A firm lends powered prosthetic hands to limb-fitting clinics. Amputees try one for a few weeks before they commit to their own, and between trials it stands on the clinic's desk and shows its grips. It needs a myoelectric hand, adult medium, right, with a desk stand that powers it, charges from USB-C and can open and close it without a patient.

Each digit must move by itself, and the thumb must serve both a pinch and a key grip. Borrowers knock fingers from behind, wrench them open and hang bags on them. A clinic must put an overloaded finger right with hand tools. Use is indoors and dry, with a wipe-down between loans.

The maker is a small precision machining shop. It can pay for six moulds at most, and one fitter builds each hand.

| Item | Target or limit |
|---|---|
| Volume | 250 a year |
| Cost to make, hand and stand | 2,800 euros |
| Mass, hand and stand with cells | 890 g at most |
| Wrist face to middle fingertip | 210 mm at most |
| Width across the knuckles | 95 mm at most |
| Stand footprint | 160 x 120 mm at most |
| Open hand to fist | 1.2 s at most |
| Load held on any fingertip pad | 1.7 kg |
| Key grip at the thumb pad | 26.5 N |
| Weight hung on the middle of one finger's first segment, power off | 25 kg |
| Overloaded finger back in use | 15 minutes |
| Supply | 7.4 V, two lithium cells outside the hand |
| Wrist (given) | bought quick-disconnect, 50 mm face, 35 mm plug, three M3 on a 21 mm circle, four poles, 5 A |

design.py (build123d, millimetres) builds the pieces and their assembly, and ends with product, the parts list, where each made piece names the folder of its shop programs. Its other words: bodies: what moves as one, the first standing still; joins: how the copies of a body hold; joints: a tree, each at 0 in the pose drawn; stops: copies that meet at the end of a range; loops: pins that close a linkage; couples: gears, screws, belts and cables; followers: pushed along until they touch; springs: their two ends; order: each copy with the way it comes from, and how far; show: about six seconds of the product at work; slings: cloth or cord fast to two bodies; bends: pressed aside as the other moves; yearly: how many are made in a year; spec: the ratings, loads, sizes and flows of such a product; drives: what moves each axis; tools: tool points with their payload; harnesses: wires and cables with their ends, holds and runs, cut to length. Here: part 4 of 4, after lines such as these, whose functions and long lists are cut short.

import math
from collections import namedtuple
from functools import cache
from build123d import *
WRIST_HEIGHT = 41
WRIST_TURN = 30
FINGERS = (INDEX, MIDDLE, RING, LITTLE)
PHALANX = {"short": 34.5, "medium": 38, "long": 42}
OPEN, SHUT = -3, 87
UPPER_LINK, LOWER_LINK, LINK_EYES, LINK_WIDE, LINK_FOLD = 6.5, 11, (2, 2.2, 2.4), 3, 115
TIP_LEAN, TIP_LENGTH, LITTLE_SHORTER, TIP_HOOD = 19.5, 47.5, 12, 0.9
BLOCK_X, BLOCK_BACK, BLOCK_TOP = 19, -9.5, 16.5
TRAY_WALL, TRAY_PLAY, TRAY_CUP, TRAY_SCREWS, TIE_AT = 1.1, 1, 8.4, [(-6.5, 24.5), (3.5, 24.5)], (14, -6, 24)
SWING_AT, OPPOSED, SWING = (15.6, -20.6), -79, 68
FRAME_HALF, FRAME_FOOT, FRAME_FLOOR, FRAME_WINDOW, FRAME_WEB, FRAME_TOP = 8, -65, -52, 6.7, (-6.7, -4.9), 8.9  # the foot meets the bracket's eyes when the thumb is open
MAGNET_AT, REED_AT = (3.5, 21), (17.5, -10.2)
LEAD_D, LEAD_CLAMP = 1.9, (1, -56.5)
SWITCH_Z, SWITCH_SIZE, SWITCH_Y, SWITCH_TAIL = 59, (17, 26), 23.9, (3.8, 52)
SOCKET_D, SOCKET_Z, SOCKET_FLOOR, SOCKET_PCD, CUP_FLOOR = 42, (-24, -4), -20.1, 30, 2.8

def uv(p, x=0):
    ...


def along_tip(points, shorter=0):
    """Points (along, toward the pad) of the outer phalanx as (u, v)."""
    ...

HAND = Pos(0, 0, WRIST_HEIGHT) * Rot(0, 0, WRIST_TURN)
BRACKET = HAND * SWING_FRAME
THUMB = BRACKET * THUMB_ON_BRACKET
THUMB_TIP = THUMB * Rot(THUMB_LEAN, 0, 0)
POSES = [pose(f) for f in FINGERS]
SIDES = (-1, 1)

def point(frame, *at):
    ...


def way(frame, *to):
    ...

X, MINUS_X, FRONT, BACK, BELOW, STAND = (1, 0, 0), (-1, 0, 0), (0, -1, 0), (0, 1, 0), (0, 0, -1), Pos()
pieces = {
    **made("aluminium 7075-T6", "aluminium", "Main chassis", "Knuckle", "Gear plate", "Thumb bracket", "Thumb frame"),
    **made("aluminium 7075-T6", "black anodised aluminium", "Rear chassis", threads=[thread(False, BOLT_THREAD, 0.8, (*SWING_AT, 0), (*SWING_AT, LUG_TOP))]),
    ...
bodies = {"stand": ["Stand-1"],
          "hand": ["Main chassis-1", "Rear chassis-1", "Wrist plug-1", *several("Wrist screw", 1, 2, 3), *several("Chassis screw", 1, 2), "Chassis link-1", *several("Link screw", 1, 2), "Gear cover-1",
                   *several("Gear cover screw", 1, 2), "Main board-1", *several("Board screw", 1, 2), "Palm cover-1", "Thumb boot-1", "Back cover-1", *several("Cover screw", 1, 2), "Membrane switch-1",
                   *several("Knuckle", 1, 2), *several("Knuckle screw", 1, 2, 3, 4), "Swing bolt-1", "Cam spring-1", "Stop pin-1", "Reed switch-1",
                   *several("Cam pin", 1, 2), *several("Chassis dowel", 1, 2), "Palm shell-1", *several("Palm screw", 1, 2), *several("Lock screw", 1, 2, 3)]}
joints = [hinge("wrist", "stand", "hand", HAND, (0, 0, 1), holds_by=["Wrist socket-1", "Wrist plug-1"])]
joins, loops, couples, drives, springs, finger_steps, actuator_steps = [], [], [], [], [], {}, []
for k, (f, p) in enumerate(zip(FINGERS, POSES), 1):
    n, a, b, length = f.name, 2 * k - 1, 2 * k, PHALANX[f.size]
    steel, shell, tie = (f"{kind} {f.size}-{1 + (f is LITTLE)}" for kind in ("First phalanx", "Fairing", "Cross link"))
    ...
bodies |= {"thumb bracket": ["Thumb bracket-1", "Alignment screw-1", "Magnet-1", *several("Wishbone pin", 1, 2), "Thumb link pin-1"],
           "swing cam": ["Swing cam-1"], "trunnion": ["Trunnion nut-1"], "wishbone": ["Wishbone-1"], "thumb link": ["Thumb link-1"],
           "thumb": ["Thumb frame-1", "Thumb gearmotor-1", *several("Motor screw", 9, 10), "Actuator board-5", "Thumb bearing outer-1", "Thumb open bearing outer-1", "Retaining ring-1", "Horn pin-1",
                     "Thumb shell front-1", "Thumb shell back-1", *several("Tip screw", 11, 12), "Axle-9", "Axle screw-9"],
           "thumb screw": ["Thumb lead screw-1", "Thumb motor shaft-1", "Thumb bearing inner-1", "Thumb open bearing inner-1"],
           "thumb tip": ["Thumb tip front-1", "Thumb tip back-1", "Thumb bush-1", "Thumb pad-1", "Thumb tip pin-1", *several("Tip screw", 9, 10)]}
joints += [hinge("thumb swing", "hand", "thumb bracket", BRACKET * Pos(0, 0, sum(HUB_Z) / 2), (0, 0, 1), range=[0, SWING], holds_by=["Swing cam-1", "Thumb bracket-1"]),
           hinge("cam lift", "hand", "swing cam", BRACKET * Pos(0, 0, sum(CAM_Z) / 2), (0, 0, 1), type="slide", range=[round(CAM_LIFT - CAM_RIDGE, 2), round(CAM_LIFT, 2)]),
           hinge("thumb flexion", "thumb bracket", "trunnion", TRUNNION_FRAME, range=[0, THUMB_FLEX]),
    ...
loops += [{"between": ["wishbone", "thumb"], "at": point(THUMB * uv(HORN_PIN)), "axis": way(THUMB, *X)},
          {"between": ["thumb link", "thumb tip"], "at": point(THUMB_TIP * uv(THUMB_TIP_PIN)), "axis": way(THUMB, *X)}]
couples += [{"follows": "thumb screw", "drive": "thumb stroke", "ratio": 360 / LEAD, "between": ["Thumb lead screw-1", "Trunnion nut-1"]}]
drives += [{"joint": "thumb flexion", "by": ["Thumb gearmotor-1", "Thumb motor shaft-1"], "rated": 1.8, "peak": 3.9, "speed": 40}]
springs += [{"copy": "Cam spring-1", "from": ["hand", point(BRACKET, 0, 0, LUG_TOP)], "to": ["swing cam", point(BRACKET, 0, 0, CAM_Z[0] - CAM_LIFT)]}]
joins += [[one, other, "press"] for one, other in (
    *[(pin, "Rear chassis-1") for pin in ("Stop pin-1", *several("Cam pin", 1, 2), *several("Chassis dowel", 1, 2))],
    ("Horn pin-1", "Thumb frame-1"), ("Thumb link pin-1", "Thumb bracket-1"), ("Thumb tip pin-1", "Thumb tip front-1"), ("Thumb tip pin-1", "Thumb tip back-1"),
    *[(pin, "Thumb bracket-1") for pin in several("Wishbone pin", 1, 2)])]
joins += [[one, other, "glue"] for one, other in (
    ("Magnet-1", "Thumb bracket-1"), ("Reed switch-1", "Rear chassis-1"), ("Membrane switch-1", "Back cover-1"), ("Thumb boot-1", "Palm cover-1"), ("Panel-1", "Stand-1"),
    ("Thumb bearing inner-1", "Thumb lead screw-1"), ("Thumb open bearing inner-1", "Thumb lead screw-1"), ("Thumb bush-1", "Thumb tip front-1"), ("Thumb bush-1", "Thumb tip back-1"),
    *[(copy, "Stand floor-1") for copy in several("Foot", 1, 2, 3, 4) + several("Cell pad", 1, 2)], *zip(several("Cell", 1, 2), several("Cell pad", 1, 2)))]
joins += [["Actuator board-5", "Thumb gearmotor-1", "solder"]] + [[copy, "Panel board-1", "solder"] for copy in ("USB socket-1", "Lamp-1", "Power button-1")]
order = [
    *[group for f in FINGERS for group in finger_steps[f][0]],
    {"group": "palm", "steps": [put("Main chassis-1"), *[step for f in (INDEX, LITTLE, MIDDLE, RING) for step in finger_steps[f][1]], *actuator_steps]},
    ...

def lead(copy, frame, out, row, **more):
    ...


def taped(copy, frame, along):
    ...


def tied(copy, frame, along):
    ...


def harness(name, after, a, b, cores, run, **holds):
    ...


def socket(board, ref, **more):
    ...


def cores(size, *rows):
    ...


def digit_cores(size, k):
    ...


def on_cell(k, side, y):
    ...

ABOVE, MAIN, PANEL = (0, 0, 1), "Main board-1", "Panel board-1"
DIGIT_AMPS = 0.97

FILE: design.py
CORE_AMPS = round(5 * DIGIT_AMPS / 2, 2)  # two cores and two contacts to each pole
WRIST_CORES = cores("AWG24", *[("VBAT", "red", CORE_AMPS)] * 2, *[("GND", "black", CORE_AMPS)] * 2) + cores("AWG28", ("OPEN", "blue", 0.01), ("CLOSE", "green", 0.01))
FINGER_LEADS = [(9.2, 23, 24), (8.9, 23, 20), (8.9, 23, 18), (9.6, 23, 14)]  # tape behind the motor's axis, free lengths above and below it
TAIL_LOOP = [(21, 44), (20, 28), (8, 25), (3, 21), (8, 17), (18, 15)]  # y, z: the slack of the switch's tail lies under the gear cover
harnesses = [
    *[harness(f"{f.name.capitalize()} lead", "Link screw-2", socket(f"Actuator board-{k}", "J1"), socket(MAIN, f"J{k + 1}"), digit_cores("AWG28", k), [above, "tape", below],
              tape=taped("Gear cover-1", p.motor * Pos(0, behind, -6.8), BELOW)) for k, (f, p, (behind, above, below)) in enumerate(zip(FINGERS, POSES, FINGER_LEADS), 1)],
    harness("Thumb lead", "Gear cover screw-2", socket("Actuator board-5", "J1"), socket(MAIN, "J6"), digit_cores("AWG30", 5),
            [22, "thumb", 50, point(BRACKET, -11, 8, 22), point(BRACKET, -10, -8, 23), "palm", 16],
            thumb={"by": "Thumb shell back-1", "at": point(THUMB * uv(LEAD_CLAMP, -FRAME_HALF - LEAD_D / 2)), "along": way(BRACKET, *FRONT)}, palm=tied("Gear cover-1", HAND * Pos(*TIE_AT), MINUS_X)),
    harness("Reed lead", "Board screw-2", lead("Reed switch-1", HAND * Pos(REED_AT[0] - 0.5, REED_AT[1], BLOCK_TOP + 2.4), ABOVE, X, pitch=1), socket(MAIN, "J7"),
            cores("AWG30", ("REED", "white", 0.01), ("GND", "black", 0.01)), [15]),
    harness("Wrist lead", "Board screw-2", lead("Wrist plug-1", HAND * Pos(0, -0.8, 3), ABOVE, BACK, pitch=1.4), socket(MAIN, "J1", fitted_in_place=True), WRIST_CORES, [34]),
    {"name": "Switch tail", "after": "Link screw-2", "ends": {"a": lead("Membrane switch-1", HAND * Pos(SWITCH_TAIL[0], SWITCH_Y, SWITCH_TAIL[1]), FRONT, X), "b": socket(MAIN, "J8")},
     "runs": [["a", 80, *[point(HAND, SWITCH_TAIL[0], y, z) for y, z in TAIL_LOOP], "b"]],
     "cables": [{"kind": "FFC 4-way 0.5 pitch", "from": "a", "to": "b", "cores": [[net, str(k), str(k), "white", 0.01] for k, net in enumerate(("KEY", "GND", "GLOW", "GND"), 1)]}]},
    harness("Socket lead", "Panel screw-2", lead("Wrist socket-1", Pos(0, 0, WRIST_HEIGHT + SOCKET_Z[0]), BELOW, X, pitch=1.4), socket(PANEL, "J1", fitted_in_place=True), WRIST_CORES, [42]),
    *[harness(f"Cell lead {k}", "Panel screw-2", on_cell(k, side, 0), socket(PANEL, f"BT{k}", keyed=f"{colour} housing and socket"), cores("AWG24", *[(plus, "red", CORE_AMPS), (minus, "black", CORE_AMPS)] * 2), [75, [side * 12, 16, 9], [side * 7, 0, 8], [side * 13, -20, 7]])
      for k, side, plus, minus, colour in ((1, -1, "MID", "GND", "black"), (2, 1, "PACK", "MID", "red"))],
    *[harness(f"Thermistor lead {k}", "Panel screw-2", on_cell(k, side, -8), socket(PANEL, f"J{k + 2}"), cores("AWG30", ("TS", "white", 0.01), ("GND", "black", 0.01)), [80]) for k, side in enumerate(SIDES, 1)],
]


def grip(index, middle, ring, little, thumb=0, swing=0, wrist=0):
    return {**{f"{f.name} knuckle": angle - f.flex for f, angle in zip(FINGERS, (index, middle, ring, little))}, **{f"{f.name} fold": 0 for f in FINGERS},
            "thumb flexion": thumb, "thumb swing": swing, "wrist": wrist}


product = {
    "name": "Bebionic3 myoelectric hand, medium, right, on its stand",
    "yearly": 250,  # of this size and side
    "pieces": pieces, "bodies": bodies, "joins": joins, "joints": joints, "loops": loops, "couples": couples, "drives": drives, "springs": springs,
    "stops": [*[{"joint": "thumb swing", "at": at, "between": [copy, "Stop pin-1"]} for at, copy in ((0, "Alignment screw-1"), (SWING, "Thumb bracket-1"))],
              {"joint": "thumb flexion", "at": 0, "between": ["Thumb frame-1", "Thumb bracket-1"]},
              *[{"joint": f"{f.name} knuckle", "at": OPEN - f.flex, "between": [f"Screw nut-{k}", "Main chassis-1"]} for k, f in enumerate(FINGERS, 1)],
              *[{"joint": f"{f.name} fold", "at": at, "between": [f"Lower link-{k}", f"Upper link-{k}"]} for k, f in enumerate(FINGERS, 1) for at in (0, LINK_FOLD)]],
    "followers": [{"joint": "cam lift", "between": ["Swing cam-1", "Thumb bracket-1"], "toward": 1}],
    "slings": [["Thumb boot-1", "hand", "thumb"]],  # the pleated rubber boot is glued to the palm cover, hooks behind the thumb's barb, and stretches between them
    "bends": [["Thumb boot-1", "Thumb bracket-1"]],  # all that lies under the boot pushes it aside
    "tools": [{"on": f"Finger pad-{k}", "at": point(p.outer * uv(along_tip([(38, 5)], LITTLE_SHORTER * (k == 4))[0])), "payload_kg": 1.7} for k, p in enumerate(POSES, 1)]
             + [{"on": "Thumb pad-1", "at": point(THUMB_TIP * uv((8.5, 22))), "payload_kg": 2.7}],
    "order": order, "harnesses": harnesses,
    "show": [{"move": grip(34, 76, 74, 78, 12), "seconds": 1},  # pinch grip
             {"move": grip(OPEN, OPEN, OPEN, OPEN), "seconds": 1},
             {"move": grip(OPEN, OPEN, OPEN, OPEN, 0, SWING, -WRIST_TURN), "seconds": 0.8},
             {"move": grip(52, 76, 74, 78, 0, SWING, -WRIST_TURN), "seconds": 1},
             {"move": grip(52, 76, 74, 78, 20.6, SWING, -WRIST_TURN), "seconds": 0.6},  # key grip
             {"move": grip(*[f.flex for f in FINGERS], 0, SWING, -WRIST_TURN), "seconds": 1},
             {"move": grip(*[f.flex for f in FINGERS]), "seconds": 0.8}],
    "spec": {"grams": 890,
             "volts": 7.4,
             "loads": [*[{"joint": f"{f.name} knuckle", "newton_metres": round(0.245 * PHALANX[f.size] / 2, 1)} for f in FINGERS],  # 25 kg hung in the middle of one first phalanx
                       {"joint": "thumb flexion", "newton_metres": 2.65}]},  # key grip of 26.5 N
}
